**Background**

Laboratories that seal, label, spin or read microplates in long series still need someone beside the instrument to feed it. They want a bench-top microplate handler with a gripper. It takes plates one at a time from the bottom of two racks and hands them to instruments on its left and right. Expected volume is 150 a year. It is a premium product: reliability comes before cost.

**Goals**

- Handle ANSI/SLAS plates, 127.76 x 85.48 mm (±0.25), 14.3 mm tall and stacking at 12.8 mm. A full plate weighs 250 g and must stay level.
- Set a plate down with its centre 300 mm to the left or right of the handler's middle, on nests 130 to 250 mm above the bench.
- Deliver a plate every 10 s.
- After an emergency stop, or when power or air fails, nothing that is held may fall.

**Constraints**

- The racks exist. A rack's foot needs a seat 143 x 93 mm and 22 mm deep. Its back wall has two holes, 108 mm apart, by which it can be locked. Its own grippers hold the stack, and each opens when a 3 mm prong is pulled outward by 4 mm. A rack weighs 15 N and a full stack 40 N. A rack must not come out during a run.
- At most 500 mm wide, 250 mm deep and 600 mm high, without racks, plugs and cords.
- At most 30 kg.
- Mains of 100 to 240 V, 200 W. Laboratory air up to 6.9 bar through a 6 mm tube. Ethernet and RS-232.
- No cable or hose in the space where plates move.
- Two handlers side by side on a bench must hook together so that they can't drift apart.

# The design

**Getting a plate out past the machine's own side**

The plate must land 300 mm from the middle, yet the housing may be only 500 mm wide. A gripper on a straight rail loses at once: with a 59 mm rail block and ±300 mm of travel the rail is 659 mm long. Long arms on a fixed column lose too. To reach 300 mm they need about 110 mm more length than I settle on, which lifts the machine's top from 520 to 630 mm, past the limit, and they still can't serve two stacks. So I share the reach. A carriage runs ±145 mm, which it partly needs anyway for stacks at ±108 mm, and arms of 190 mm swing out from it. Horizontal arms reach 145 + 190 = 335 mm.

The lowest nest is the harder case. Its plate is gripped 138 mm above the bench, while the hubs go down to 203.5 mm. The arms then hang 65.5 mm below the hubs, at 110°. That gives 178 mm sideways and leaves 122 mm for the carriage. I allow a swing of ±115°, with a stop at 116°.

A single arm would need a driven wrist to keep the plate level. Instead, two parallel arms stand 60 mm apart and the plate itself is the link between their tips. At 90° such a linkage lies in one line and could fold either way, so both shafts are geared together through an idler. Each arm is bowed, because near the end of the swing the other hub lies in its path. At the stop they pass with 0.8 mm.

The plates' long side runs across the machine. Turned the other way they would add 42 mm to a depth of 218 mm and break the 250 mm limit.

**Letting one plate out of a 40 N stack**

I could give each rack its own lift, but the arms already come up from below. They grip the lowest plate and take the stack's weight. Air cylinders pull the rack's grippers open and push four shelf fingers out under the stack. The arms lower everything by 12.8 mm, the grippers close on the next plate, the shelves draw back and the arms leave with one plate.

The throat is 130.4 x 87 mm, which leaves 1.2 and 0.6 mm a side round the largest plate. The shelf tips come out to 59.2 mm from the middle. The shortest plate, pushed against the far end of the throat, still has 127.51 - 65.2 - 59.2 = 3.1 mm of ledge. Springs close the clamps and the rack locks. The shelves have bistable valves and stay put when power fails.

**Four points that grip, pivot and slide**

The plate turns relative to the arms as they swing, so each contact must be a pivot. Smooth pads at 20 N each would hold only 4 x 20 x 0.3 = 24 N, less than the stack. Hardened needle-point screws bite into the plate and pivot at the same time. They stand from 89 to 74 mm apart.

To close, the front and rear arms slide along their turning shafts. With the load 190 mm off the axis, a plain bush 37 mm long jams beyond about 37 / (2 x 0.15) = 123 mm. I use preloaded ball splines: each nut sees 20 N x 0.19 m = 3.8 N m against a static rating of 17.8. Two yokes move the arms, drawn together by a lead screw with right- and left-hand threads. The 22 mm motor gives 0.005 x 29 x 0.7 x 0.9 = 0.091 N m at the screw, or about 143 N over the four points at 25 % efficiency. Its current is limited to 80 N rated. A screw that inefficient can't be driven backwards, so the grip holds without power.

The arms are 7075-T6, 11 mm thick and 3 mm at the tip, where they enter the throat beside the plate.

**Torque and force for the other axes**

Swing: the plate needs 0.25 x 9.81 x 0.19 = 0.47 N m. Four arms of about 0.1 kg, taken at half their length, add 0.37. The motor gives 0.065 x 14 x 62/20 = 2.8 N m, 2.2 after losses, and has a brake.

Lift: the head weighs about 2.6 kg, so with the stack it needs 66 N. A frameless motor sits directly on an 8 x 2 ball screw: 2π x 0.07 / 0.002 = 220 N, 190 after losses. A belt on a 9.55 mm radius would need 0.63 N m and so a gearbox. The screw's 0.14 N m brake holds the head. Two size 9 rails on a slotted mast guide it.

Travel: 0.14 x 5 / 0.00955 = 73 N at the belt, rated at 60. That accelerates some 4.5 kg at 13 m/s². Two size 15 rails lie 139 mm apart, one behind the fascia and one behind the wall. A thin tongue of the carriage passes under the wall between them. This axis is level and needs no brake.

**Wires out of the plates' way**

Three flat eight-core cables roll in a level loop of about 15 mm radius behind the wall, pass under the tongue and end in a blind-mate connector below the column. One more climbs the mast and rolls over inside the head. A second axis board sits in the head, so the swing and grip motors' wires stay there. The emergency stop cuts the motor supply and, separately, the brakes and valves.

**Making 150 a year**

Casting tools don't pay at this volume, so most thick pieces are milled from 6061-T6. Most flat ones up to 8 mm thick are laser cut, then drilled. Steel is out for the structure: the base plate alone would gain about 5.6 kg and take an estimated 25 kg to 31. The rear cover is bent from 2 mm 5052. The shelf housings are acetal, on which the shelves slide. The swing gears are hobbed from 42CrMo4, the idlers from bronze. Motors, rails, splines, screws, bearings, cylinders, valves, sensors and supply are bought.

Where two dowels locate a piece, one enters a hole and the other a slot, so their spacing may scatter.

**Putting it together and taking it apart**

Rails, carriage, side plates, belt drive and chassis plate go on the base first. The robot is built separately, lowered onto two dowels and held by two M6 screws from below. Then come fascia, feet, stack heads, electrics, top beam and caps, and last the rear cover. For service the same two screws free the whole robot. Once the arms, centre bar, yokes and guard discs are off, the front half of the head follows with its shafts, because the nut bracket's screws are reached through holes in the gears.

There is no fore-and-aft axis. The four needles are screwed in to a gauge in the throat and locked, which takes up the sum of tolerances.

**Against the brief**

- Plate size: met by the throat. The parallelogram keeps plates level, apart from gear play.
- 250 g: met, 0.84 N m needed against 2.2.
- Reach and nests: met. Full reach is 335 mm, and the lowest plate underside is 115 mm above the bench. In the highest nest a plate is gripped at 258 mm, and the hubs rise to 309.
- A plate every 10 s: to be tested. Rated speeds give about 5.5 s before ramps, half of it gripping and releasing.
- Nothing falls: met for a single plate, and for a stack in its rack or on the shelves, by brakes, springs, bistable valves and the self-locking grip screw. The swing's brake holds 0.06 x 14 x 62/20 = 2.6 N m against 0.84, the lift's 0.14 against 0.021. While the needles carry a whole stack it depends on their hold, which is to be tested.
- Racks: seat met; two pins enter each rack by 2.5 mm. Whether the rack's wall holds them if a jammed lift pushes with its peak of 400 N isn't shown and must be worked out. The pull on the grippers is met: play round the prong can take up to 0.2 mm, so clamps that moved 4 mm could leave 3.8 of the 4 mm asked. Their cylinders have a stroke of 5 mm, but each jaw meets its cylinder after 4.5 mm and so pulls by at least 4.5 - 0.2 = 4.3 mm. Whether the grippers then open fully, and bear up to 0.5 mm beyond the 4, is to be tested. Whether the needles carry 40 N in every plate plastic is to be tested.
- Size: met, 439 x 218 x 520 mm over screw heads, docking lip and rear fittings, but without the needles' guard, which stands apart.
- Mass: 25 kg by estimate, to be weighed.
- Supplies and links: met for voltage, data links and air, if the hoses are rated 7 bar like the units they join. The bought supply can give 8.8 A at 24 V, or 211 W, so the draw from the mains can pass 200 W. The controller must cap the motors' joint current, and the draw is to be tested.
- Clear working space: met. The raised head bares a flat cable, but it is clipped to the mast's edge, where no plate comes.
- Coupling: met. The feet hook only with the machines side against side. Round-headed cover screws would stand out 1.65 mm on each machine and meet first, so these screws are sunk flush. The channel in a foot is 1 mm wider than the neighbour's rim, because with 0.2 mm the ordinary scatter of base plates and feet could keep them from hooking. Two machines can so part by about 1 mm and no more. A place 300 mm out on the shared side then lies inside the neighbour, so the controllers must bar it; how is still open.
- Reliability: not shown. The life of gears, needles, lead screw and rolling cables has to be calculated and tested.
- Cost: not costed.

Some weak spots stay open. The arms and shafts give about 2 mm at the rated grip, by estimate, so plate bodies narrower than about 79 mm are held with less force; if the buyer has such plates, the yokes need more travel. That bending also uses most of the 2 mm of room where a tip crosses the other arm, and has to be calculated for the peak grip. Gear play leaves an estimated 0.5 mm at the left points and 1 mm at the right, a tilt of about 0.5°; if full plates don't bear it, the gears need less play. The needles mark the plates, and the buyer has yet to say whether they may. They are also sharp to a careless hand, and that I don't accept: before release a guard that stops the arms when it is opened must enclose their whole sweep and the nests. It has to stand on the bench apart from the machine, because the arms sweep 2 x (335 + 30) = 730 mm, a held plate 2 x (335 + 64) = 798 mm, and the machine may be only 500 mm wide. This need is missed: the guard's shape round racks, instruments and a coupled neighbour, and the switches by which it cuts the motor supply, have still to be worked out, and the model doesn't have it.

design.py (build123d, millimetres) builds the pieces and their assembly, and ends with product, the parts list, where each made piece names the folder of its shop programs. Its other words: bodies: what moves as one, the first standing still; joins: how the copies of a body hold; joints: a tree, each at 0 in the pose drawn; stops: copies that meet at the end of a range; loops: pins that close a linkage; couples: gears, screws, belts and cables; cables: drawn only; order: each copy with the way it comes from, and how far; show: about six seconds of the product at work; beside: lies by the product; carries: the load of its use; yearly: how many are made in a year; spec: the ratings, loads, sizes and flows of such a product; drives: what moves each axis; tools: tool points with their payload. Part 1 of 4:

FILE: design.py
"""Microplate handler: two stacker heads over a robot with X, Z, theta and grip axes."""

import math

from build123d import *


# ---------------------------------------------------------------- stand and housing
WIDTH = 432
HALF = WIDTH / 2
FRONT = -130  # the wall's face is y = 0
BACK = 76
MID = (FRONT + BACK) / 2
PLATE = 12.7  # half-inch tooling plate
BASE_Z = 85
DECK = BASE_Z + PLATE
FOOT_WAIST, FOOT_TOE = 54.5, 87  # the curved inner edge, from the middle of the machine
DOCK_X, DOCK_Z, DOCK_L = 165.5, 4.5, 130  # docking screw; length of the lip that hooks a neighbour's foot
DOCK_RIM, DOCK_FLOOR, DOCK_LIP, DOCK_PLAY = 4, 5, 9, 0.3  # the neighbour's rim; heights of the channel's floor and of the lip
DOCK_LAND = 2  # the rebate on top of the left foot's rim
DOCK_GAP = 1  # the channel is wider than the neighbour's rim by this, for the scatter of base plates and feet
RISER_X, RISER_L, RISER_W, RISER_TIP = 96, 198, 62, 7
RISER_H = BASE_Z - PLATE
RISER_BOLTS = [(12, 13.5), (12, -46), (0, 80)]
FASCIA_Z, FASCIA_TOP, FASCIA_T = 90.5, 138, 9
FASCIA_BOLTS = [(x, FRONT + FASCIA_T / 2) for x in (-190, -45, 45, 190)]
COVER_T, COVER_PLAY = 2, 0.4  # play on each side, above and below, for two bends and the powder; the screws draw the flanges in
INSIDE = HALF - COVER_T
HOUSING_HALF, COVER_Z = INSIDE - COVER_PLAY, DECK + COVER_PLAY
WALL_T, WALL_Z, SEAM_Z, SEAM_BEVEL = 2.5, DECK + 10, 429, 2
TOP_Z = 503
COVER_TOP = TOP_Z - COVER_PLAY
STACKER_Z = 472
STACKER_X = (-WIDTH / 4, WIDTH / 4)
WALL_COLUMNS = (-172, -44, 44, 172)
WALL_BOLTS = [(x, z) for z in (181, 351) for x in (-209.5, *WALL_COLUMNS, 209.5)] + [(x, 421) for x in WALL_COLUMNS]
STRIP_BOLTS = [(x, 441) for x in WALL_COLUMNS]
CHASSIS_T, CHASSIS_Z = 8, 165
CHASSIS_Y = WALL_T + CHASSIS_T
SIDE_T, SIDE_W = 10, 61
SIDE_X, SIDE_Y = HOUSING_HALF - SIDE_T / 2, CHASSIS_Y + SIDE_W / 2
SIDE_FOOT = (-22, 22)  # bolts from below, a dowel between them
SIDE_HEAD = (-20, 20)
SIDE_ROWS = (205, 315, 410)  # screws of the chassis plate
COVER_ROWS = (125, 300, 475)
COVER_NOTCH = (WALL_T + 2 * COVER_PLAY, STACKER_Z - 2 * COVER_PLAY)
BEAM_T = 8
BEAM_Z = TOP_Z - BEAM_T

# ---------------------------------------------------------------- stacker heads, about the middle of the throat's underside
THROAT_Y = -60.5  # midway between wall and fascia, which the open arms clear by 1
THROAT = (130.4, 87)  # takes an ANSI/SLAS 1 microplate, 127.76 x 85.48
THROAT_R = 2.1  # passes the sharpest corner of ANSI/SLAS 1, R1.58
RACK_SEAT, SEAT_Z = (143, 93), 9  # a rack's foot sinks 22 into the head
RACK_KEY = (-64, -54, 3.5)  # takes a rib of the rack, so that it goes in one way round
LOCKS, LOCK_REACH, LOCK_D = [(-54, 15), (54, 15)], 2.5, 10  # two pins enter the rack's back wall
FINGER_WAY = (92, 105)
FRAME_HALF, FRAME_H = WIDTH / 4 - 0.1, TOP_Z - STACKER_Z
FRAME_BULGE, FRAME_CORNER = 115, 22
FRAME_FRONT, FRAME_BACK = -56.5, WALL_T - THROAT_Y
FRAME_BOLTS, FRAME_DOWELS = [(-77, 17), (77, 17)], [(-96, 17), (96, 17)]
BAY_H, BAY_U = 22, (82, 96, 104.5)  # room for the clamp, the hoses and the cylinders
CAP_T, CAP_TOE, CAP_ROW = 15, 48.5, 57
CAP_SMALL, CAP_LARGE = (-90.5, -37, 37, 90.5), (-64, 64)
CAP_BOLTS = [(u, y - THROAT_Y) for u in (-94, 94) for y in (WALL_T + CHASSIS_T / 2, 40)]
CORBEL_U, CORBEL, CORBEL_BEVEL = 79, (57.8, 12, 24), 7
CORBEL_BOLTS = [(-13, -8), (13, -8)]
SHELF_LID, SHELF_BOTTOM, SHELF_FLOOR = 1.5, -10, -7.5
SHELF_FACE, SHELF_END = 65, 45
SHELF_LEAD = 1.5  # steers a rising plate in
SHELF_HALF, SHELF_FINGER, SHELF_AXIS = 39, 8, -1.5
SHELF_PLAY = 0.4  # on each side of the shelf, which its cylinder's rod guides
SHELF_BOLTS = [(99.5, -25), (99.5, 25)]
LID_BOLT = (88, -49)
STROKE, SHELF_STROKE = 4, 6  # of locks; of shelves
CLAMP_STROKE, CLAMP_TRAVEL = 5, 4.5  # of a clamp's cylinder; of its jaw, which then meets the cylinder
SHELF_ROOM = (68, 90)  # from the bar's front when out to the fingers' tails when in
CYLINDER = (16, 22, 12)  # the stroke adds to its length
CYLINDER_BOLTS, CYLINDER_PORTS, PORT_Z = [(10, -8), (10, 8)], (5, 9.5 + SHELF_STROKE), 3.8
SHELF_CYLINDER_U, CLAMP_CYLINDER_U, CLAMP_AXIS = 82, 82, 16  # a clamp's cylinder stands CLAMP_TRAVEL behind its closed jaw
JAW_U, JAW_T, JAW_W, JAW_ARCH = 72, 5.5, 40, 5
PRONG_SLOT = (67, 70.2, -10, 10)  # takes the 3 mm prong of a gripper in the rack's foot
NOTCH_U, NOTCH_V, NOTCH_Z = 72.5, 35, 7.6  # corner sensors, under the rack's seat
EYES = [(0, FINGER_WAY[1] / 2, 6), *[(u, RACK_SEAT[1] / 2, 12.5) for u in (-65.5, 65.5)]]  # one plate sensor, two that look at the rack's foot
HOSE_Z = 6
HOSE_U, HOSE_SWERVE = 93.5, (14, 20.5)  # the hose from a shelf cylinder's rear port swerves into the hose way

# ---------------------------------------------------------------- X axis, all hidden by fascia and wall
X_REACH, X_TRAVEL = 145, 146  # the controller's limit, and where a buffer touches; all else is clear for 7 more, of which a buffer takes 5 at full speed
RAIL_15 = dict(width=15, height=10, waist=12.6, pitch=40, sink=4.5, top=16, gap=4, block=(58.8, 43.4, 32), holes=(25, 25), deep=4.5)  # MGN15H: M3 x 4 and its run-out
X_RAIL_L, X_RAIL_Y = 380, (-103, 36)
X_RAIL_Z = DECK - 1  # each rail lies in a groove, against its front flank
X_RAIL_BOLTS = [((k - 4.5) * RAIL_15["pitch"], y) for y in X_RAIL_Y for k in range(10)]
X_BLOCK_BOLTS = [(i * RAIL_15["holes"][0] / 2, y + j * RAIL_15["holes"][1] / 2) for y in X_RAIL_Y for i in (-1, 1) for j in (-1, 1)]
CARRIAGE_Z, CARRIAGE_TOP, TONGUE_TOP = DECK + 1.5, 130, 106.5
BUFFER, BUFFER_Y, BUFFER_H = 15, 18, 24  # as long as it is thick
X_STOP_T = 4
BELT_Z, BELT_W, BELT_PITCH, PULLEY_TEETH = 142, 9, 3, 20  # HTD 3M
BELT_BACK, BELT_LAND, BELT_TOOTH = 0.8, 0.38, 1.15
PULLEY_R, PULLEY_X = PULLEY_TEETH * BELT_PITCH / (2 * math.pi), 181.5
PULLEY_FACE, PULLEY_FLANGE, PULLEY_HUB = 10.3, 1.2, 7.5
BRACKET_Z, BRACKET_T, BRACKET_BOLTS = 158, 8, (-14, 14)
X_MOTOR_BOLTS, X_EYE = [(17.5, 0), (0, 17.5), (-17.5, 0), (0, -17.5)], (-17, 17)
POST_FACE = SIDE_Y - PULLEY_R - BELT_BACK  # the belt's back lies on it
POST_HALF, POST_BOLTS = 24, [(0, 25.3), (19, 25.3)]  # the left end stays plain: it is the home flag
CLAMP_BOLTS = [(i * 11, j * 7.5) for i in (-1, 1) for j in (-1, 1)]
FLAT_W, FLAT_T = 10, 1.2  # flat cable of eight cores
LOOP_Z, LOOP_X, LOOP_BOLTS = 181, 91, [(0, -8), (0, 8)]  # the cables' rolling loop: its height, where it turns, and a clip's screws
CABLE_POST_T, CABLE_POST_CLIP, CABLE_POST_EYE = 4, 13, (4.5, 160)
CABLE_POST_X, BRACKET_TOES = (-6, 18), (22, 10)  # the post's upper part stands off the middle, away from the motor's longer bracket
GROMMET = (13, 9)

# ---------------------------------------------------------------- column and Z axis
Z_TRAVEL = (-7.5, 98)
COLUMN_W, COLUMN_FRONT, COLUMN_BACK, COLUMN_TOP = 61, -99.5, -26, 171
X_STOP_L = SIDE_X - SIDE_T / 2 - X_TRAVEL - COLUMN_W / 2 - BUFFER  # from the buffer to the side plate
X_STOP_BOLT = (SIDE_X - SIDE_T / 2 - X_STOP_L / 2, 6)
COLUMN_ROOF = COLUMN_TOP - 8
COLUMN_BOLTS, COLUMN_DOWELS = [(-23.5, -34), (23.5, -34)], [(-23.5, -44), (23.5, -44)]
PLUG_AT, PLUG = (0, -37), (28, 8, 9)
Z_SCREW = (-8, -70.5)
Z_LEAD, Z_SHOULDER = 2, COLUMN_ROOF + 2
SPIGOT_RELIEF = 0.2  # over the motor housing's spigot, so that only the housing's face seats
HOUSING_BOLTS = [(-10.7, -87.5), (10.7, -87.5), (0, -93), (-24, -63.5), (10.7, -65.5)]
HOUSING_BOX = (-27.5, 15.5, -96.5, -51.5)
HOUSING_Z, STATOR_Z, STATOR_D, ROTOR_D = 134, 139, 32, 14
BRAKE_PLATE_T, BRAKE_H = 4, 16
BRAKE_PLATE_RELIEF = 0.5  # in the carriage, under and round the brake plate, so that only the column seats
BRAKE_Z = HOUSING_Z - BRAKE_PLATE_T - BRAKE_H
BRAKE_PLATE_BOLTS = [(x, y) for x in (-22.5, 10.5) for y in (-91, -56.5)]
BRAKE_BOLTS = [(13 * math.cos(math.radians(a)), 13 * math.sin(math.radians(a))) for a in (60, 180, 300)]
ENCODER_BOLTS = [(0, -7.5), (0, 7.5)]
MAST_W, MAST_T, MAST_TOP = 45, 10, 351.5
MAST_RIB = 0.8  # both rails lie against it
MAST_BOLTS, MAST_DOWELS = (-17, 0, 17), (-9, 9)
RAIL_9 = dict(width=9, height=6.5, waist=7.4, pitch=20, sink=3.5, top=10, gap=2, block=(39.9, 29.9, 20), holes=(16, 15), deep=3.5)  # MGN9H: M3 x 3 and its run-out
Z_RAIL_L, Z_RAIL_X = 148, (-12.5, 12.5)
Z_RAIL_Z = MAST_TOP - Z_RAIL_L / 2
Z_RAIL_BOLTS = [(x, Z_RAIL_Z + k * RAIL_9["pitch"]) for x in Z_RAIL_X for k in range(-3, 4)]
FLEX_SLOT, FLEX_AT = (14, 4.2), (24.7, THROAT_Y + MAST_T / 2)  # the head's cable leaves the column beside the mast
CLIP_INSET, MAST_CLIP_Z, FLEX_TURN_Z = 4, (200, 300), 315  # a clip's screw from the edge; where the cable's loop turns

# ---------------------------------------------------------------- head: x right, y up from the hubs, z toward the front
HUB_Z, HUB = 211, 30
HUBS = [(-HUB, 0), (HUB, 0)]
HEAD_HALF, HEAD_TOP, HEAD_BOTTOM, HEAD_RIM = 83.5, 156, -29.5, 2.5
BELLY_R, FLANK_R, FLANK_Y = 61.5, 134, 38.5
ROOM, WEB, FACE_Z, SHELL = 20, 26, 32, 34  # from the seam: inner room, web, white face, rim
TIES = [(s * x, y) for s in (-1, 1) for x, y in ((30, 138), (76, 20))]
FACE_BOLTS = [(s * x, y) for s in (-1, 1) for x, y in ((34.5, 131), (71, 10))]
LOBES = [(s * x, y, r) for s in (-1, 1) for x, y, r in ((34, 135.5, 9.5), (76.5, 14, 11))]
SHELL_DOWELS = [(-34.5, 131), (71, 10)]
Z_BLOCK_Y = 22
Z_BLOCK_BOLTS = [(x + i * RAIL_9["holes"][1] / 2, Z_BLOCK_Y + j * RAIL_9["holes"][0] / 2) for x in Z_RAIL_X for i in (-1, 1) for j in (-1, 1)]
NUT_Y, NUT_BRACKET_H = -20.5, 10
NUT_BRACKET_BOLTS = [(x, NUT_Y + NUT_BRACKET_H / 2) for x in (-21.3, 21.3)]
NUT_D, NUT_L, NUT_SHOULDER, NUT_FLOAT = 14, 12, 6, 0.4  # the nut floats sideways on four shoulder screws, and so finds the ball screw
NUT_BOLTS = [(10.5 * math.cos(math.radians(a)), 10.5 * math.sin(math.radians(a))) for a in (30, 150, 210, 330)]
Z_STOP = (-19, HUB_Z + NUT_Y + NUT_BRACKET_H + Z_TRAVEL[1] + 3.5)
THETA_TRAVEL = 116  # to the stop pin; the controller keeps to 115
MODULE, BACKLASH, GRIP_BACKLASH = 0.8, 0.015, 0.08  # off each tooth's thickness
GEAR_TEETH, IDLER_TEETH, PINION_TEETH, GRIP_TEETH = 62, 23, 20, 37
GEAR_Z, GEAR_T, DISC_T, DISC_D = WEB + 0.4, 5.4, 1, 51
GEAR_HUB_D, GEAR_HUB_Z, GEAR_PIN_Z = 12, 4.5, 9
NECK_D, NECK_Z, NECK_SEAT, CUP_D, CUP_Z = 20, 13.5, WEB - 4, 15.6, 16  # the gear's neck runs in a 6704 bearing, and a spline nut sinks into it
NECK_GROOVE, GRIP_GROOVE = (19.2, 1.3), (4.8, 0.7)  # diameter and width, for a snap ring SW 20 and a circlip DIN 471 5
BUSH, BUSH_BOSS = (17, 8), (22, 1.6)  # a rear spline nut turns and slides in it
STOP_R, STOP_ANGLE, STOP_D, STOP_DEEP = 17.5, 121, 4, 3.8  # the left gear's pin runs in a groove of the web
# A groove in the right gear ends over the inductive sensor when the arms are upright. The sensor switches at 0.8: the gear's back is 0.4 from it, the groove's floor 2.4
FLAG_R, FLAG_ANGLE, FLAG_W, FLAG_DEEP = 17.8, 335, 7, 2
IDLER_Z, PINION_Z, PINION_T = WEB + 0.5, WEB + 0.8, 4.7
INDEX_R, DISC_BOLT_R, DISC_BOLT_ANGLES, DISC_TURNS = 17.5, 18, (65, 245), (75, 38)
POST_Y = 16  # where the idler meshes with both gears
POST_END, POST_D, POST_FLANGE = 31.7, 7, (9, 1.5)
POST_RELIEF = 0.3  # a post's flange ends this far under the web's face, on which the Z blocks and the nut bracket seat
PINION_ANGLE, GRIP_ANGLES = 125, (57, 8)  # from the grip screw to its idler, and on to the motor
PINION_AT = (-HUB + MODULE * (GEAR_TEETH + PINION_TEETH) / 2 * math.cos(math.radians(PINION_ANGLE)), MODULE * (GEAR_TEETH + PINION_TEETH) / 2 * math.sin(math.radians(PINION_ANGLE)))
THETA_MOTOR_BOLTS = [(14 * math.cos(math.radians(a)), 14 * math.sin(math.radians(a))) for a in (-10, 80, 170, 260)]
THETA_MOTOR_L, THETA_BRAKE = 50, (26, 10)
GRIP_CENTRES = MODULE * (GRIP_TEETH + IDLER_TEETH) / 2
GRIP_IDLER_AT, GRIP_MOTOR_AT = ([GRIP_CENTRES * sum(part(math.radians(a)) for a in GRIP_ANGLES[:k]) for part in (math.cos, math.sin)] for k in (1, 2))
GRIP_MOTOR_BOLTS = [(0, -9), (0, 9)]
GRIP_TRAVEL, GRIP_LEAD = (-1.5, 6), 1  # of each yoke; closing counts positive. The needles stand from 89 to 74 apart
GRIP_GEAR_Z, GRIP_GEAR_T, GRIP_PIN_Z, GRIP_CLIP_Z = WEB + 0.3, 5.2, 27.4, 30
GRIP_RECESS = (11, GRIP_GEAR_Z + GRIP_GEAR_T - GRIP_CLIP_Z)
SHAFT_D, SHAFT_END = 8, 56.5  # ball spline
SPLINE_NUT = (15, 37)
YOKE_Z, YOKE_T, YOKE_H = 40.5, 6, 37
GRIP_NUT_D, GRIP_NUT_FLANGE = 8, 1.5
BAR_Z, BAR_W = YOKE_Z + YOKE_T + GRIP_NUT_FLANGE - GRIP_TRAVEL[0], 12.6
BAR_LAND = 0.5  # each leg ends in a land that meets only the inner ring of the idler's bearing
ARM_Z, ARM_T, ARM_L, ARM_HUB_R, ARM_EDGE = 47, 11, 190, 14.2, 0.5
ARM_FRONT = ARM_Z + ARM_T
SPLINE_Z = (CUP_Z + GRIP_TRAVEL[1], ARM_FRONT - SPLINE_NUT[1])  # front and rear nuts
TIP_R, TIP_T, FINGER_T, STEP_R = 3.2, 3, 9.1, 1.5
JOGGLE, FINGER_ROOM = TIP_T + 2, FINGER_T + 1.1  # they clear the other arm as the hardest grip bends it
HEEL, HEEL_RELIEF = 148, 1.5  # the finger's heel gives 1 less than its needle, so it is cut back from the plate's flange
POINT_L, POINT_OUT = 7, 4  # needle points; they keep the bent fingers off a plate's flange
FINGER_X, PEAK_Y, TIP_FROM, RELIEF = (3.2, 11.8), 131, 149.5, (92, 138)
SLIT_ANGLE, SLIT_W, PINCH_R, PINCH_SEAT, PINCH_THREAD = 62, 1.6, 12.5, 3.5, 13
BOARD_T, AXIS_BOARD, MAIN_BOARD, BOARD_INSET = 1.6, (100, 70), (160, 120), 4
HEAD_BOARD_Y = 85
THETA_EYE = (HUB + FLAG_R * math.cos(math.radians(FLAG_ANGLE)), FLAG_R * math.sin(math.radians(FLAG_ANGLE)))
Z_EYE, Z_EYE_WAY = (0, 135), (12, 133)  # it sees the mast only over the lowest 13 mm of the stroke
FLEX_RIB, FLEX_CLIP_Y = (50, 58, 38, 96), 45  # the cable's loop rolls between the mast and this rib

# ---------------------------------------------------------------- electrics and air on the chassis plate and rear cover, as x and z
SUPPLY_AT, SUPPLY = (138, 350), (115, 215, 30)
STRAP_X, STRAP_ROWS, STRAP_EARS, STRAP_T = (-25, 25), (-75, 75), (-114, 114), 4
SUPPLY_BOLTS, STRAP_BOLTS = ([(x, z) for x in STRAP_X for z in rows] for rows in (STRAP_ROWS, STRAP_EARS))
SUPPLY_Y = CHASSIS_Y + STRAP_T
MAIN_AT, AXIS_AT, STANDOFF = (-15, 290), (-150, 312), 8
VALVES_AT, VALVE_BOLTS, VALVE_PORTS = (-55, 400), [(-47, 0), (47, 0)], [5 * (k - 7.5) for k in range(16)]
REGULATOR_AT, REGULATOR_BOLTS = (30, 400), [(-18, 0), (18, 0)]
INLET_AT, FAN_AT, BOOT = (128, 221), (-140, 430), (31, 51, 34)
PORTS = {  # place, cut-out, screw pitch
    "Ethernet socket": ((60, 200), (16, 14), 27),
    "Serial socket": ((15, 200), (18.5, 10), 25),  # DE-9, IEC 60807-3
    "Pendant socket": ((-35, 200), (26.8, 10), 33.3),  # DA-15, IEC 60807-3
}
D_SUBS = ("Serial socket", "Pendant socket")
JACK_D, JACK_PITCH, JACK_H = 2.84, 0.635, 4.8  # 4-40 UNC
AIR_AT, EARTH_AT, COVER_EARTH_AT = (90, 205), (150, 210), (186, 180)
BASE_EARTH_AT = (185, 66)  # x and y on the deck
TOOTHED_T, LUG_T = 0.5, 0.8  # the washer bites through the coat under each earth lug
MAIN_PLUGS = {  # on the board, whose y points down
    "supply": (72, 30), "axes": (-70, -12), "robot": (-55, 51), "pendant": (-25, 54), "serial": (10, 54), "ethernet": (42, 54),
    "fan": (-62, -54), "valves": (-38, -54), "left stack": (5, -54), "pressure": (30, -54), "right stack": (55, -54),
}
AXIS_PLUGS = {"link": (20.5, 24.6), "motor 1": (-44, 5), "motor 2": (44, 5), "encoder 1": (-45, -16), "encoder 2": (45, -16), "home 1": (3, 29), "home 2": (22, -31), "brake": (-34, 29)}
FAN_BOLTS = [(i * 25, j * 25) for i in (-1, 1) for j in (-1, 1)]

# ---------------------------------------------------------------- screws and their holes
PITCH = {2: 0.4, 2.5: 0.45, 3: 0.5, 4: 0.7, 5: 0.8, 6: 1, LOCK_D: 1}  # coarse, but for the locks' M10 x 1
CLEAR = {2: 2.4, 2.5: 2.9, 3: 3.4, 4: 4.5, 5: 5.5, 6: 6.6}
COUNTERBORE = {2.5: 5.2, 3: 6.2, 4: 8, 5: 9.5, 6: 11}
HEAD_D = {
    "ISO4762": {2: 3.8, 2.5: 4.5, 3: 5.5, 4: 7, 5: 8.5, 6: 10},
    "ISO10642": {3: 6.72, 4: 8.96, 5: 11.2, 6: 13.44},
    "ISO7046": {2.5: 4.7, 3: 6.3},
    "ISO7380": {2.5: 4.7, 3: 5.7, 4: 7.6, 5: 9.5},
    "ISO7045": {2.5: 5, 3: 5.6},
}
KEY = {2: 1.5, 2.5: 2, 3: 2.5, 4: 3, 5: 4, 6: 5}
LEAD_IN, BEARING_FIT = 0.3, 0.01
SLOT_RUN = 1  # between the centres of a dowel slot's ends
UP, DOWN, FORE, AFT, LEFT, RIGHT = (0, 0, 1), (0, 0, -1), (0, -1, 0), (0, 1, 0), (-1, 0, 0), (1, 0, 0)
LOW, HIGH = (Align.CENTER, Align.CENTER, Align.MIN), (Align.CENTER, Align.CENTER, Align.MAX)


def facing(way, points):
    """Places at these points whose z points out of the work."""
    return [Location(Plane(point, z_dir=way)) for point in points]


def top(z, points):
    return facing(UP, [(x, y, z) for x, y in points])


def under(z, points):
    return facing(DOWN, [(x, y, z) for x, y in points])


def fore(y, points):
    return facing(FORE, [(x, y, z) for x, z in points])


def aft(y, points):
    return facing(AFT, [(x, y, z) for x, z in points])


def about(centre, points):
    return [(centre[0] + a, centre[1] + b) for a, b in points]


def polar(radius, angle):
    return radius * math.cos(math.radians(angle)), radius * math.sin(math.radians(angle))


def corners_of(size):
    """A board's four screws."""
    return [(i * (size[0] / 2 - BOARD_INSET), j * (size[1] / 2 - BOARD_INSET)) for i in (-1, 1) for j in (-1, 1)]


def turned(profile):
    """The solid that (radius, z) points give about z."""
    return Solid.revolve(Face(Wire.make_polygon([(r, 0, z) for r, z in profile])), 360, Axis.Z)


def ring(bore, outside, z0, z1):
    return turned([(bore / 2, z0), (outside / 2, z0), (outside / 2, z1), (bore / 2, z1)])


def sink(places, steps):
    """Sinks a hole of (diameter, depth) points at each place of the piece in hand."""
    with Locations(*places):
        add(turned([(0, 0), *((d / 2, -depth) for d, depth in steps), (0, -steps[-1][1])]), mode=Mode.SUBTRACT)


def drill(places, d, depth):
    sink(places, [(d, 0), (d, depth)])


def tap(places, d, depth):
    """A blind thread, and its core hole three pitches deeper."""
    core = d - PITCH[d]
    sink(places, [(d, 0), (d, depth), (core, depth), (core, depth + 3 * PITCH[d])])


def counterbore(places, d, seat, depth):
    sink(places, [(COUNTERBORE[d], 0), (COUNTERBORE[d], seat), (CLEAR[d], seat), (CLEAR[d], depth)])


def countersink(places, d, depth, head="ISO10642"):
    mouth = HEAD_D[head][d]
    sink(places, [(mouth, 0), (CLEAR[d], (mouth - CLEAR[d]) / 2), (CLEAR[d], depth)])


def ream(places, d, depth, *beyond):
    """An H7 hole or seat with its lead-in; beyond: diameter and depth of a smaller hole under its shoulder."""
    sink(places, [(d + 2 * LEAD_IN, 0), (d, LEAD_IN), (d, depth), *([(beyond[0], depth), beyond] if beyond else [])])


def dowel_hole(places, d, depth):
    ream(places, d, depth, d - 0.2, depth + 0.5)


def dowel_slot(place, other, d, depth):
    """H7 across, with its lead-in, for one dowel of a pair: it points at the other's hole, so that their distance may scatter."""
    with BuildPart(mode=Mode.PRIVATE) as slot:
        with BuildSketch():
            SlotCenterToCenter(SLOT_RUN, d)
        extrude(amount=-depth)
        with BuildSketch():
            SlotCenterToCenter(SLOT_RUN, d + 2 * LEAD_IN)
        extrude(amount=-LEAD_IN, taper=45)
    with Locations(Plane(place.position, x_dir=other.position - place.position, z_dir=place.z_axis.direction)):
        add(slot.part, mode=Mode.SUBTRACT)


def bearing_seat(places, d, depth, *beyond):
    """N7 for a bearing's outer ring."""
    ream(places, d - BEARING_FIT, depth, *beyond)


def span(x0, x1, y0, y1, radius=0, mode=Mode.ADD):
    """A rectangle between these edges in the sketch in hand."""
    with Locations(((x0 + x1) / 2, (y0 + y1) / 2)):
        RectangleRounded(abs(x1 - x0), abs(y1 - y0), radius, mode=mode) if radius else Rectangle(abs(x1 - x0), abs(y1 - y0), mode=mode)


def block(x0, x1, y0, y1, z0, z1, mode=Mode.ADD):
    with Locations(((x0 + x1) / 2, (y0 + y1) / 2, (z0 + z1) / 2)):
        Box(abs(x1 - x0), abs(y1 - y0), abs(z1 - z0), mode=mode)


def corners(sketch, outer=True):
    """The sketch's outer (or inner) corners that are still sharp."""
    found = []
    for face in sketch.faces():
        for vertex in face.vertices():
            at = Vector(vertex)
            ways = [edge.tangent_at(end) * (1 - 2 * end) for edge in face.edges() for end in (0, 1) if (edge.position_at(end) - at).length < 1e-4]
            if len(ways) == 2 and ways[0].dot(ways[1]) > -0.999 and face.is_inside(at + (ways[0] + ways[1]).normalized() * 0.05) == outer:
                found.append(vertex)
    return found


def near(sketch, *points):
    return [sketch.vertices().sort_by_distance((x, y, 0))[0] for x, y in points]


def layer(outline, z0, z1, mode=Mode.ADD):
    """Adds or cuts an outline between two heights of the piece in hand."""
    extrude(Pos(0, 0, z0) * outline, amount=z1 - z0, dir=UP, mode=mode)


def pocket(outline, z0, z1):
    layer(outline, z0, z1, Mode.SUBTRACT)


def window(x0, x1, y0, y1, radius=0):
    with BuildSketch() as outline:
        span(x0, x1, y0, y1, radius)
    return outline.sketch


def curved_slot(radius, first_angle, last_angle, width):
    """About the origin; the angles are those of its round ends' centres."""
    with BuildSketch() as outline:
        SlotArc(Edge.make_circle(radius, start_angle=first_angle, end_angle=last_angle), width)
    return outline.sketch


# ================================================================ stand
def foot(side):
    """A foot plate about the middle of its riser; side is 1 on the right."""
    edge, half = side * (HALF - RISER_X), (BACK - FRONT) / 2
    toe, waist, dock = side * (FOOT_TOE - RISER_X), side * (FOOT_WAIST - RISER_X), side * (DOCK_X - RISER_X)
    with BuildPart() as plate:
        with BuildSketch() as plan:
            with BuildLine():
                Polyline((toe, -half), (edge, -half), (edge, half), (toe, half))
                ThreePointArc((toe, half), (waist, 0), (toe, -half))
            make_face()
            fillet(near(plan, (toe, -half), (toe, half)), 10)
            fillet(near(plan, (edge, -half), (edge, half)), 3)
            if side > 0:
                span(edge, edge + DOCK_RIM + DOCK_GAP + 2.3, -DOCK_L / 2, DOCK_L / 2)
                fillet(corners(plan, False), 3.2)
        extrude(amount=PLATE, dir=UP)
        if side > 0:  # the channel that a neighbour's foot hooks into
            pocket(window(edge, edge + 9, -DOCK_L / 2 - 9, DOCK_L / 2 + 9), DOCK_LIP, PLATE)
            pocket(window(edge, edge + DOCK_RIM + DOCK_GAP, -DOCK_L / 2 - 9, DOCK_L / 2 + 9), DOCK_FLOOR, PLATE)
        else:  # a land on top; underneath, the rim clears a neighbour's channel and the groove its lip
            pocket(window(edge - 9, edge + 2.5, -DOCK_L / 2 + 4, DOCK_L / 2 - 4, 2.1), PLATE - DOCK_LAND, PLATE)
            for start, height in ((-9, DOCK_FLOOR), (DOCK_RIM, DOCK_LIP)):
                pocket(window(edge + start, edge + DOCK_RIM + 4.4, -DOCK_L / 2 - 5, DOCK_L / 2 + 5, 2.1), 0, height + DOCK_PLAY)
        pocket(window(dock - 3.75, dock + 3.75, -half - 9, -half + 9, 2.1), 0, 8.5)
        tap(fore(-half + 9, [(dock, DOCK_Z)]), 4, 11)
        countersink(under(0, [(side * x, y) for x, y in RISER_BOLTS]), 6, PLATE)
    return plate.part


def make_foot_left():
    return foot(-1)


def make_foot_right():
    return foot(1)


def make_riser():
    reach = RISER_L / 2 - RISER_TIP  # two arcs, tangent to both round tips
    sag = RISER_W / 2 - RISER_TIP
    radius = (reach**2 + sag**2) / (2 * sag)
    x, y = RISER_TIP * (radius - sag) / radius, reach * (1 + RISER_TIP / radius)
    with BuildPart() as riser:
        with BuildSketch():
            with BuildLine():
                for s in (-1, 1):
                    ThreePointArc((s * x, -y), (s * RISER_W / 2, 0), (s * x, y))
                    ThreePointArc((-x, s * y), (0, s * RISER_L / 2), (x, s * y))
            make_face()
            for x0, x1, y0, y1 in ((-10, 10, -76, -55), (-22, 22, -37, 4), (-15, 15, 23, 68)):  # lightening
                span(x0, x1, y0, y1, 8.5, Mode.SUBTRACT)
        extrude(amount=RISER_H, dir=UP)
        tap(top(RISER_H, RISER_BOLTS) + under(0, RISER_BOLTS), 6, 14.5)
    return riser.part


def make_base_plate():
    riser_bolts = [(s * (RISER_X + x), MID + y) for s in (-1, 1) for x, y in RISER_BOLTS]
    with BuildPart() as base:
        layer(window(-HALF, HALF, FRONT, BACK, 2), 0, PLATE)
        block(-HALF, HALF, FRONT, FRONT + FASCIA_T, FASCIA_Z - BASE_Z, PLATE, Mode.SUBTRACT)  # the fascia's ledge
        countersink(top(PLATE, riser_bolts), 6, PLATE)
        for y in X_RAIL_Y:
            pocket(window(-X_RAIL_L / 2 - 7, X_RAIL_L / 2 + 7, y - RAIL_15["width"] / 2, y + RAIL_15["width"] / 2 + 1, 6.2), X_RAIL_Z - BASE_Z, PLATE)
        tap(top(X_RAIL_Z - BASE_Z, X_RAIL_BOLTS) + top(PLATE, [(s * X_STOP_BOLT[0], X_STOP_BOLT[1]) for s in (-1, 1)]), 3, 8)
        tap(top(PLATE, [BASE_EARTH_AT]), 4, 8)
        drill(top(PLATE, COLUMN_BOLTS), 11.5, PLATE)  # the way to the robot's two bolts
        dowel_hole(top(PLATE, [(-SIDE_X, SIDE_Y), (SIDE_X, SIDE_Y)]), 4, 9)
        counterbore(under(0, [(s * SIDE_X, SIDE_Y + y) for s in (-1, 1) for y in SIDE_FOOT]), 5, 5.7, PLATE)
        drill(under(0, FASCIA_BOLTS), CLEAR[4], FASCIA_Z - BASE_Z)
    return base.part


def make_fascia():
    """Lying on its back: y is its height."""
    height = FASCIA_TOP - FASCIA_Z
    with BuildPart() as fascia:
        with BuildSketch() as front:
            span(-HALF, HALF, 0, height)
            fillet(front.vertices().group_by(Axis.Y)[-1], 3)
        extrude(amount=FASCIA_T)
        fillet([e for e in fascia.edges().group_by(Axis.Z)[-1] if e.center().Y > 1], 2)
        tap(fore(0, [(x, FASCIA_T / 2) for x, _ in FASCIA_BOLTS]), 4, 8.5)
    return fascia.part


# ================================================================ housing
def make_side_plate():
    """Lying with its outer face up: y is its height over the deck."""
    height = BEAM_Z - DECK
    with BuildPart() as side:
        with BuildSketch():
            span(-SIDE_W / 2, SIDE_W / 2, 0, height)
            for y0, y1 in ((90, 190), (225, 360)):
                span(-16, 16, y0, y1, 10, Mode.SUBTRACT)
        extrude(amount=SIDE_T)
        counterbore(top(SIDE_T, [(x, BRACKET_Z + BRACKET_T / 2 - DECK) for x in BRACKET_BOLTS]), 4, 4.5, SIDE_T)
        drill(top(SIDE_T, [(0, z - DECK) for z in COVER_ROWS]), 3, SIDE_T)
        tap(fore(0, [(x, SIDE_T / 2) for x in SIDE_FOOT]), 5, 11)
        dowel_hole(fore(0, [(0, SIDE_T / 2)]), 4, 8)
        tap(aft(height, [(x, SIDE_T / 2) for x in SIDE_HEAD]), 4, 10)
        for way in (LEFT, RIGHT):  # both edges, so that one piece serves both sides
            tap(facing(way, [(way[0] * SIDE_W / 2, z - DECK, SIDE_T / 2) for z in SIDE_ROWS]), 4, 10)
    return side.part


def stacker_points(points):
    """(u, z) of a stacker head as x and z on the wall, for both heads."""
    return [(x + u, STACKER_Z + z) for x in STACKER_X for u, z in points]


CORBEL_HOLES = stacker_points([(s * CORBEL_U + u, z) for s in (-1, 1) for u, z in CORBEL_BOLTS])
BOARD_POSTS = about(MAIN_AT, corners_of(MAIN_BOARD)) + about(AXIS_AT, corners_of(AXIS_BOARD))


def make_chassis_plate():
    """Lying with its front up, in the wall's x and z."""
    (lock_u, lock_z), (eye_u, _, _) = LOCKS[1], EYES[2]
    with BuildPart() as chassis:
        with BuildSketch():
            span(-HOUSING_HALF, HOUSING_HALF, CHASSIS_Z, TOP_Z)
            for x0, x1, y0, y1 in ((-190, -105, 195, 270), (-90, 90, 198, 222), (-75, 45, 248, 332), (-190, -115, 365, 410), (100, 190, 295, 340), (100, 190, 362, 408)):
                span(x0, x1, y0, y1, 8, Mode.SUBTRACT)
            with Locations(*stacker_points([(s * (BAY_U[0] + BAY_U[1]) / 2, HOSE_Z) for s in (-1, 1)])):
                SlotOverall(BAY_U[1] - BAY_U[0] + 3, 10, mode=Mode.SUBTRACT)
            with Locations(*stacker_points([(0, EYES[0][2])])):
                Circle(4, mode=Mode.SUBTRACT)
            for x in STACKER_X:
                for s in (-1, 1):  # a lock and a rack sensor
                    span(x + s * (lock_u - 8), x + s * (eye_u + 3.5), STACKER_Z + lock_z - 8, STACKER_Z + lock_z + 8, 4, Mode.SUBTRACT)
        extrude(amount=CHASSIS_T)
        drill(top(CHASSIS_T, WALL_BOLTS + STRIP_BOLTS + BOARD_POSTS + about((0, LOOP_Z), LOOP_BOLTS)), 3, CHASSIS_T)
        drill(top(CHASSIS_T, about(VALVES_AT, VALVE_BOLTS) + about(REGULATOR_AT, REGULATOR_BOLTS) + about(SUPPLY_AT, STRAP_BOLTS) + [EARTH_AT]), 4, CHASSIS_T)
        countersink(top(CHASSIS_T, [(s * SIDE_X, z) for s in (-1, 1) for z in SIDE_ROWS]), 4, CHASSIS_T)
        drill(top(CHASSIS_T, CORBEL_HOLES), CLEAR[4], CHASSIS_T)
        drill(top(CHASSIS_T, stacker_points(FRAME_BOLTS)), CLEAR[6], CHASSIS_T)
        for hole, slot in zip(*(top(CHASSIS_T, stacker_points([at])) for at in FRAME_DOWELS)):
            ream([hole], 4, CHASSIS_T)
            dowel_slot(slot, hole, 4, CHASSIS_T)
        tap(aft(TOP_Z, [(x + u, CHASSIS_T / 2) for x in STACKER_X for u, v in CAP_BOLTS if v + THROAT_Y < CHASSIS_Y]), 4, 7)
    return chassis.part


def make_supply_strap():
    """Screwed under the power supply, so that this comes out from behind."""
    with BuildPart() as strap:
        with BuildSketch():
            SlotCenterToCenter(STRAP_EARS[1] - STRAP_EARS[0], 13.5, rotation=90)
            with Locations(*[(0, y) for y in STRAP_EARS]):
                Circle(CLEAR[4] / 2, mode=Mode.SUBTRACT)
        extrude(amount=STRAP_T)
        countersink(top(STRAP_T, [(0, y) for y in STRAP_ROWS]), 4, STRAP_T)
    return strap.part


def make_top_beam():
    """Ties the side plates and carries the stacker caps."""
    with BuildPart() as beam:
        with BuildSketch():
            span(-HOUSING_HALF, HOUSING_HALF, -SIDE_W / 2, SIDE_W / 2)
            for x in STACKER_X:
                span(x - 80, x + 80, -18, 18, 8, Mode.SUBTRACT)
        extrude(amount=BEAM_T)
        countersink(top(BEAM_T, [(s * SIDE_X, y) for s in (-1, 1) for y in SIDE_HEAD]), 4, BEAM_T)
        drill(top(BEAM_T, [(x + u, v + THROAT_Y - SIDE_Y) for x in STACKER_X for u, v in CAP_BOLTS if v + THROAT_Y > CHASSIS_Y]), 4, BEAM_T)
    return beam.part


def make_wall_panel():
    with BuildPart() as wall:
        layer(window(0.2 - HOUSING_HALF, HOUSING_HALF - 0.2, WALL_Z, SEAM_Z - 0.25, 1), 0, WALL_T)
        countersink(top(WALL_T, WALL_BOLTS), 3, WALL_T, "ISO7046")
    return wall.part


def make_upper_strip():
    with BuildPart() as strip:
        layer(window(0.2 - HOUSING_HALF, HOUSING_HALF - 0.2, SEAM_Z + 0.25, STACKER_Z - 0.3), 0, WALL_T)
        chamfer(strip.edges().group_by(Axis.Z)[-1].sort_by(Axis.Y)[0], SEAM_BEVEL)
        countersink(top(WALL_T, STRIP_BOLTS), 3, WALL_T, "ISO7046")
        drill(top(WALL_T, CORBEL_HOLES), CLEAR[4], WALL_T)
    return strip.part


def rear_openings():
    """What is cut in the rear cover's back, in the wall's x and z."""
    with BuildSketch() as openings:
        with Locations(INLET_AT):  # IEC 60320 C14 inlet with switch and fuse
            RectangleRounded(27.5, 47.5, 1)
            with GridLocations(40, 1, 2, 1):
                Circle(CLEAR[3] / 2)
        for at, size, pitch in PORTS.values():
            with Locations(at):
                RectangleRounded(*size, 1)
                with GridLocations(pitch, 1, 2, 1):
                    Circle(CLEAR[3] / 2)
        with Locations(AIR_AT):
            Circle(6.2)
        with Locations(*about(FAN_AT, FAN_BOLTS), COVER_EARTH_AT):
            Circle(CLEAR[4] / 2)
        for k in range(-3, 4):  # the fan's grille
            with Locations((FAN_AT[0], FAN_AT[1] + 7 * k)):
                SlotOverall(round(2 * math.sqrt(27**2 - (7 * k) ** 2)), 4)
        with Locations((0, 150)), GridLocations(70, 8, 5, 3):  # air intake
            SlotOverall(56, 4)
    return openings.sketch


def make_rear_cover():
    """A channel round back and sides, in the machine's axes."""
    with BuildPart() as cover:
        with BuildSketch(Plane.XY.offset(COVER_Z)):
            span(-HALF, HALF, -20, BACK, 2 * COVER_T)
            span(-INSIDE, INSIDE, -20, BACK - COVER_T, COVER_T, Mode.SUBTRACT)
            span(-HALF, HALF, -20, 0, mode=Mode.SUBTRACT)
        extrude(amount=COVER_TOP - COVER_Z)
        block(-HALF, HALF, 0, *COVER_NOTCH, TOP_Z, Mode.SUBTRACT)  # clears the stacker frames
        extrude(Plane.XZ.offset(-BACK) * rear_openings(), amount=COVER_T, mode=Mode.SUBTRACT)
        for way in (LEFT, RIGHT):
            countersink(facing(way, [(way[0] * HALF, SIDE_Y, z) for z in COVER_ROWS]), 3, COVER_T, "ISO7046")  # flush, so that a neighbour can stand against it
    return cover.part

# ================================================================ stacker head
def barrel(inset=0):
    """A stacker frame's plan: bulging flanks that round into a flat front."""
    centre = FRAME_HALF - FRAME_BULGE
    with BuildSketch() as plan:
        with Locations((centre, 0)):
            Circle(FRAME_BULGE - inset)
        span(0, WIDTH, FRAME_FRONT + inset, 0, mode=Mode.INTERSECT)
        fillet(max(plan.vertices().group_by(Axis.Y)[0], key=lambda v: v.X), FRAME_CORNER - inset)
        span(0, FRAME_HALF - inset, 0, FRAME_BACK)
        mirror(about=Plane.YZ)
    return plan.sketch


def make_stacker_frame():
    hoses, bay_end, cylinder_end = BAY_U
    with BuildSketch() as throat:
        RectangleRounded(*THROAT, THROAT_R)
        RectangleRounded(*FINGER_WAY, 4.2)
    with BuildSketch() as seat:
        RectangleRounded(*RACK_SEAT, 4.2)
        span(*RACK_KEY[:2], 0, -RACK_SEAT[1] / 2 - RACK_KEY[2], 4.2)
    with BuildSketch() as bay:  # clamp, cylinders and hoses; it opens into the seat over the clamp's slot
        span(hoses, cylinder_end, -14, HOSE_SWERVE[1])
        span(hoses, bay_end, -41, 41)
        span(55, bay_end, -JAW_W / 2 - 0.1, JAW_W / 2 + 0.1)
        fillet(corners(bay), 2.1)
        mirror(about=Plane.YZ)
    with BuildPart() as frame:
        layer(barrel(), 0, FRAME_H)
        pocket(throat.sketch, 0, FRAME_H)
        pocket(seat.sketch, SEAT_Z, FRAME_H)
        pocket(bay.sketch, 0, BAY_H)
        for s in (-1, 1):
            block(s * hoses, s * bay_end, 38, FRAME_BACK, 0, 2 * HOSE_Z, Mode.SUBTRACT)  # hose way
            for v in (-NOTCH_V, NOTCH_V):
                block(s * 55, s * (hoses + 3), v - 3.2, v + 3.2, 0, NOTCH_Z, Mode.SUBTRACT)
            tap(under(0, [(s * u, v) for u, v in SHELF_BOLTS]), 3, 8)
            tap(under(0, [(s * LID_BOLT[0], LID_BOLT[1])]), 4, 8)
            tap(under(BAY_H, [(s * (CLAMP_CYLINDER_U + u), v) for u, v in CYLINDER_BOLTS]), 2.5, 5)
            tap(under(NOTCH_Z, [(s * (NOTCH_U + 3), v) for v in (-NOTCH_V, NOTCH_V)]), 2.5, 5)
        tap(top(FRAME_H, [(u, CAP_ROW) for u in CAP_SMALL]), 3, 7)
        tap(top(FRAME_H, [(u, CAP_ROW) for u in CAP_LARGE]), 5, 10)
        tap(aft(FRAME_BACK, FRAME_BOLTS), 6, 13.5)
        dowel_hole(aft(FRAME_BACK, FRAME_DOWELS), 4, 9)
        drill(aft(FRAME_BACK, LOCKS), LOCK_D, FRAME_BACK - RACK_SEAT[1] / 2)
        for u, v, z in EYES:
            ream(aft(FRAME_BACK, [(u, z)]), 4, FRAME_BACK - v + 1)
    return frame.part


def make_stacker_cap():
    back = BACK - THROAT_Y
    with BuildPart() as cap:
        block(-FRAME_HALF, FRAME_HALF, CAP_TOE, back, 0, CAP_T)
        fillet(cap.edges().filter_by(Axis.Y).group_by(Axis.Z)[-1], 2)
        counterbore(top(CAP_T, [(u, CAP_ROW) for u in CAP_SMALL]), 3, CAP_T - 4, CAP_T)
        counterbore(top(CAP_T, [(u, CAP_ROW) for u in CAP_LARGE]), 5, CAP_T - 3.5, CAP_T)
        drill(top(CAP_T, CAP_BOLTS), CLEAR[4], CAP_T)
        with BuildSketch(Plane.YZ):
            Polygon((CAP_TOE, 0.5), (CAP_TOE + CAP_T - 0.5, CAP_T), (CAP_TOE, CAP_T), align=None)
        extrude(amount=FRAME_HALF, both=True, mode=Mode.SUBTRACT)
        pocket(window(-84, 84, 74, back - 9, 8), 0, CAP_T - 4)
    return cap.part


def make_corbel():
    """Lying on its back: y = 0 is the top, on which the frame rests."""
    width, depth, height = CORBEL
    with BuildPart() as corbel:
        block(-width / 2, width / 2, -height, 0, 0, depth)
        chamfer(corbel.edges().filter_by(Axis.X).group_by(Axis.Z)[-1].sort_by(Axis.Y)[0], CORBEL_BEVEL)
        tap(under(0, CORBEL_BOLTS), 4, 6.8)
    return corbel.part


def make_shelf_housing():
    with BuildSketch() as plan:
        with Locations((FRAME_HALF - FRAME_BULGE, 0)):
            Circle(FRAME_BULGE - 0.5)
        span(SHELF_FACE, WIDTH, -SHELF_END, SHELF_END, mode=Mode.INTERSECT)
        fillet(plan.vertices(), 2)
    with BuildSketch() as room:
        span(*SHELF_ROOM, -SHELF_HALF - SHELF_PLAY, SHELF_HALF + SHELF_PLAY)
        span(SHELF_ROOM[0], BAY_U[2], -13, 13)
        for s in (-1, 1):
            span(60, 70, s * (SHELF_HALF - SHELF_FINGER - 2), s * (SHELF_HALF + SHELF_PLAY))
        fillet(corners(room), 1.6)
    with BuildPart() as housing:
        layer(plan.sketch, SHELF_BOTTOM, -SHELF_LID)
        pocket(room.sketch, SHELF_FLOOR, -SHELF_LID)
        with BuildSketch(Plane.XZ):
            Polygon((SHELF_FACE, SHELF_BOTTOM), (SHELF_FACE + SHELF_LEAD, SHELF_BOTTOM), (SHELF_FACE, SHELF_BOTTOM + SHELF_LEAD), align=None)
        extrude(amount=SHELF_END, both=True, mode=Mode.SUBTRACT)
        counterbore(under(SHELF_BOTTOM, SHELF_BOLTS), 3, 4, -SHELF_BOTTOM - SHELF_LID)
        countersink(under(SHELF_BOTTOM, about((SHELF_CYLINDER_U, 0), CYLINDER_BOLTS)), 3, SHELF_FLOOR - SHELF_BOTTOM, "ISO7046")
    return housing.part


def make_shelf_cover():
    with BuildPart() as lid:
        with BuildSketch():
            add(barrel(0.3))
            span(SHELF_FACE, WIDTH, FRAME_FRONT, SHELF_END, mode=Mode.INTERSECT)
            span(67.5, BAY_U[2], -14, 14, 1.5, Mode.SUBTRACT)
            with Locations(*SHELF_BOLTS):
                Circle(CLEAR[3] / 2, mode=Mode.SUBTRACT)
            with Locations(LID_BOLT):
                Circle(CLEAR[4] / 2, mode=Mode.SUBTRACT)
        extrude(amount=SHELF_LID / 2, both=True)
    return lid.part


def make_shelf():
    """Two fingers on a bar, drawn in; z = 0 is its underside."""
    bar, back, axis = SHELF_ROOM[0] + SHELF_STROKE, SHELF_CYLINDER_U - 2, SHELF_AXIS - SHELF_FLOOR - 0.05
    with BuildSketch() as plan:
        span(bar, back, -SHELF_HALF, SHELF_HALF)
        for s in (-1, 1):
            span(THROAT[0] / 2, SHELF_ROOM[1], s * (SHELF_HALF - SHELF_FINGER), s * SHELF_HALF)
        fillet(corners(plan), 2)
        fillet(corners(plan, False), 1.6)
    with BuildPart() as shelf:
        layer(plan.sketch, 0, -SHELF_LID - SHELF_FLOOR - 0.15)
        block(60, bar, -SHELF_HALF, SHELF_HALF, 3, 10, Mode.SUBTRACT)
        block(bar, back, -5, 5, 0, axis + 4)
        drill(facing(RIGHT, [(back, 0, axis)]), 3, back - bar)
    return shelf.part


def make_clamp_jaw():
    """Closed. Its foot slides on the shelf cover under the rack, and its slot pulls the rack's gripper open."""
    half, arch, back = JAW_W / 2, CYLINDER[1] / 2 + 0.5, JAW_U + JAW_T
    with BuildPart() as jaw:
        block(THROAT[0] / 2 + 0.2, back, -half, half, 0.1, SEAT_Z - 0.2)
        block(JAW_U, back, -half, half, 0.1, BAY_H - 0.1)
        block(0, back, -arch, arch, 0, JAW_ARCH, Mode.SUBTRACT)  # over the shelf's lug and cylinder
        pocket(window(*PRONG_SLOT, 1.55), 0, SEAT_Z)
        drill(facing(RIGHT, [(back, 0, CLAMP_AXIS)]), 3, JAW_T)
    return jaw.part


# ================================================================ X axis
def make_x_stop():
    """About its screw. It carries a buffer and leans on the side plate."""
    half, axis = X_STOP_L / 2, BUFFER_Y - X_STOP_BOLT[1]
    with BuildPart() as stop:
        block(-half, half, -4.4, axis + 7, 0, X_STOP_T)
        block(-half, half, axis - 7, axis + 7, 0, BUFFER_H + 7)
        drill(top(X_STOP_T, [(0, 0)]), CLEAR[3], X_STOP_T)
        drill(facing(RIGHT, [(half, axis, BUFFER_H)]), 4, X_STOP_L)
    return stop.part


def bracket(toe):
    """A shelf on a side plate, about its pulley's axis; the side plate is at +x."""
    wall = SIDE_X - SIDE_T / 2 - PULLEY_X
    with BuildPart() as plate:
        with BuildSketch() as plan:
            span(-toe, wall, -22, 22)
            fillet(plan.vertices().group_by(Axis.X)[0], 6)
        extrude(amount=BRACKET_T)
        tap(facing(RIGHT, [(wall, y, BRACKET_T / 2) for y in BRACKET_BOLTS]), 4, 7.6)
    return plate.part


def make_motor_bracket():
    with BuildPart() as plate:
        add(bracket(BRACKET_TOES[0]))
        ream(top(BRACKET_T, [(0, 0)]), 25, BRACKET_T)
        drill(top(BRACKET_T, X_MOTOR_BOLTS), CLEAR[3], BRACKET_T)
        ream(top(BRACKET_T, [X_EYE]), 4, BRACKET_T)
    return plate.part


def make_idler_bracket():
    with BuildPart() as plate:  # its slot tensions the belt
        add(bracket(BRACKET_TOES[1]))
        with BuildSketch():
            SlotCenterToCenter(8, CLEAR[5])
        extrude(amount=BRACKET_T, mode=Mode.SUBTRACT)
    return plate.part


def make_belt_post():
    """Stands on the carriage and takes the belt's back."""
    height = BELT_Z - CARRIAGE_TOP
    with BuildPart() as post:
        block(-POST_HALF, POST_HALF, 20, POST_FACE, 0, height + 11)
        fillet(post.edges().filter_by(Axis.Z).group_by(Axis.Y)[-1], 4)  # clears the pulleys' flanges when a buffer is squeezed
        counterbore(top(height + 11, POST_BOLTS), 4, 14, height + 11)
        tap(aft(POST_FACE, about((0, height), CLAMP_BOLTS)), 3, 7)
    return post.part


def make_cable_post():
    """Stands behind the belt clamp and leads the flat cables' loop; in the wall's x and z."""
    with BuildPart() as post:
        with BuildSketch() as front:
            span(-15, 15, BELT_Z - 11, BELT_Z + 11)
            span(*CABLE_POST_X, BELT_Z + 8, LOOP_Z + 12.5)
            fillet(front.vertices(), 1)
            with Locations(CABLE_POST_EYE):
                SlotOverall(*GROMMET, mode=Mode.SUBTRACT)
        extrude(amount=CABLE_POST_T)
        drill(top(CABLE_POST_T, about((0, BELT_Z), CLAMP_BOLTS)), CLEAR[3], CABLE_POST_T)
        drill(top(CABLE_POST_T, about((CABLE_POST_CLIP, LOOP_Z), LOOP_BOLTS)), 3, CABLE_POST_T)
    return post.part


def make_carriage():
    """z = 0 is its underside. The tongue passes under the wall."""
    half, height, seat = COLUMN_W / 2, CARRIAGE_TOP - CARRIAGE_Z, X_RAIL_Z + RAIL_15["top"] - CARRIAGE_Z
    toe, tail, wide = FRONT + FASCIA_T + 1.5, X_RAIL_Y[1] + 21, RAIL_15["block"][2] / 2 + 0.5
    with BuildPart() as carriage:
        with BuildSketch() as plan:
            span(-half, half, toe, tail, 2)
            for s in (-1, 1):
                span(s * 28, s * 50, toe - 20, COLUMN_FRONT, 4.2, Mode.SUBTRACT)
            fillet(plan.vertices().group_by(Axis.Y)[0], 2)
        extrude(amount=height)
        block(-half, half, COLUMN_BACK, WALL_T + 3.5, TONGUE_TOP - CARRIAGE_Z, height, Mode.SUBTRACT)
        for s in (-1, 1):
            pocket(window(s * 19.5, s * 40, toe - 9, COLUMN_FRONT - 0.5, 3.2), height - 3.5, height)
        for y, ahead in zip(X_RAIL_Y, (wide + 1, RAIL_15["block"][2] / 2)):  # room for the rail blocks; the rear one lies against its front wall
            block(-half, half, y - ahead, y + wide, 0, seat, Mode.SUBTRACT)
        counterbore(top(height, X_BLOCK_BOLTS), 3, height - seat - 4, height - seat)
        with BuildSketch() as well:  # for brake and encoder
            with Locations(Z_SCREW):
                Circle(16.6)
            span(Z_SCREW[0], HOUSING_BOX[1] + 1, Z_SCREW[1] - 4.3, Z_SCREW[1] + 4.3, 4.2)
        extrude(amount=height, mode=Mode.SUBTRACT)
        block(Z_SCREW[0] - 8, Z_SCREW[0] + 8, X_RAIL_Y[0], Z_SCREW[1], 0, seat, Mode.SUBTRACT)  # the well opens squarely into the front block's room
        with BuildSketch(Plane.XY.offset(height)):  # room for the brake plate
            span(*HOUSING_BOX, 5.5)
            offset(amount=BRAKE_PLATE_RELIEF)
        extrude(amount=-BRAKE_PLATE_RELIEF, mode=Mode.SUBTRACT)
        with BuildSketch(Plane.XY.offset(height)):  # the connector's nest
            with Locations(PLUG_AT):
                SlotOverall(PLUG[0] + 0.1, PLUG[1] + 0.1)
        extrude(amount=-PLUG[2], mode=Mode.SUBTRACT)
        for y in (PLUG_AT[1], 14):  # the flat cable's way
            pocket(window(-10, 10, y - 3.3, y + 3.3, 3.2), 0, height)
        pocket(window(-10, 10, PLUG_AT[1] - 4, 18, 3.2), 0, 3.5)
        counterbore(under(0, COLUMN_BOLTS), 6, 12.8, height)
        dowel_hole(top(height, COLUMN_DOWELS), 4, 8)
        tap(top(height, POST_BOLTS), 4, 8.5)
    return carriage.part


# ================================================================ Z axis
MAST_Y = THROAT_Y + MAST_T / 2
MAST_CLIPS = [(MAST_W / 2 - CLIP_INSET, z) for z in MAST_CLIP_Z]
RIB_CLIP = (FLEX_RIB[0] + CLIP_INSET, FLEX_CLIP_Y)
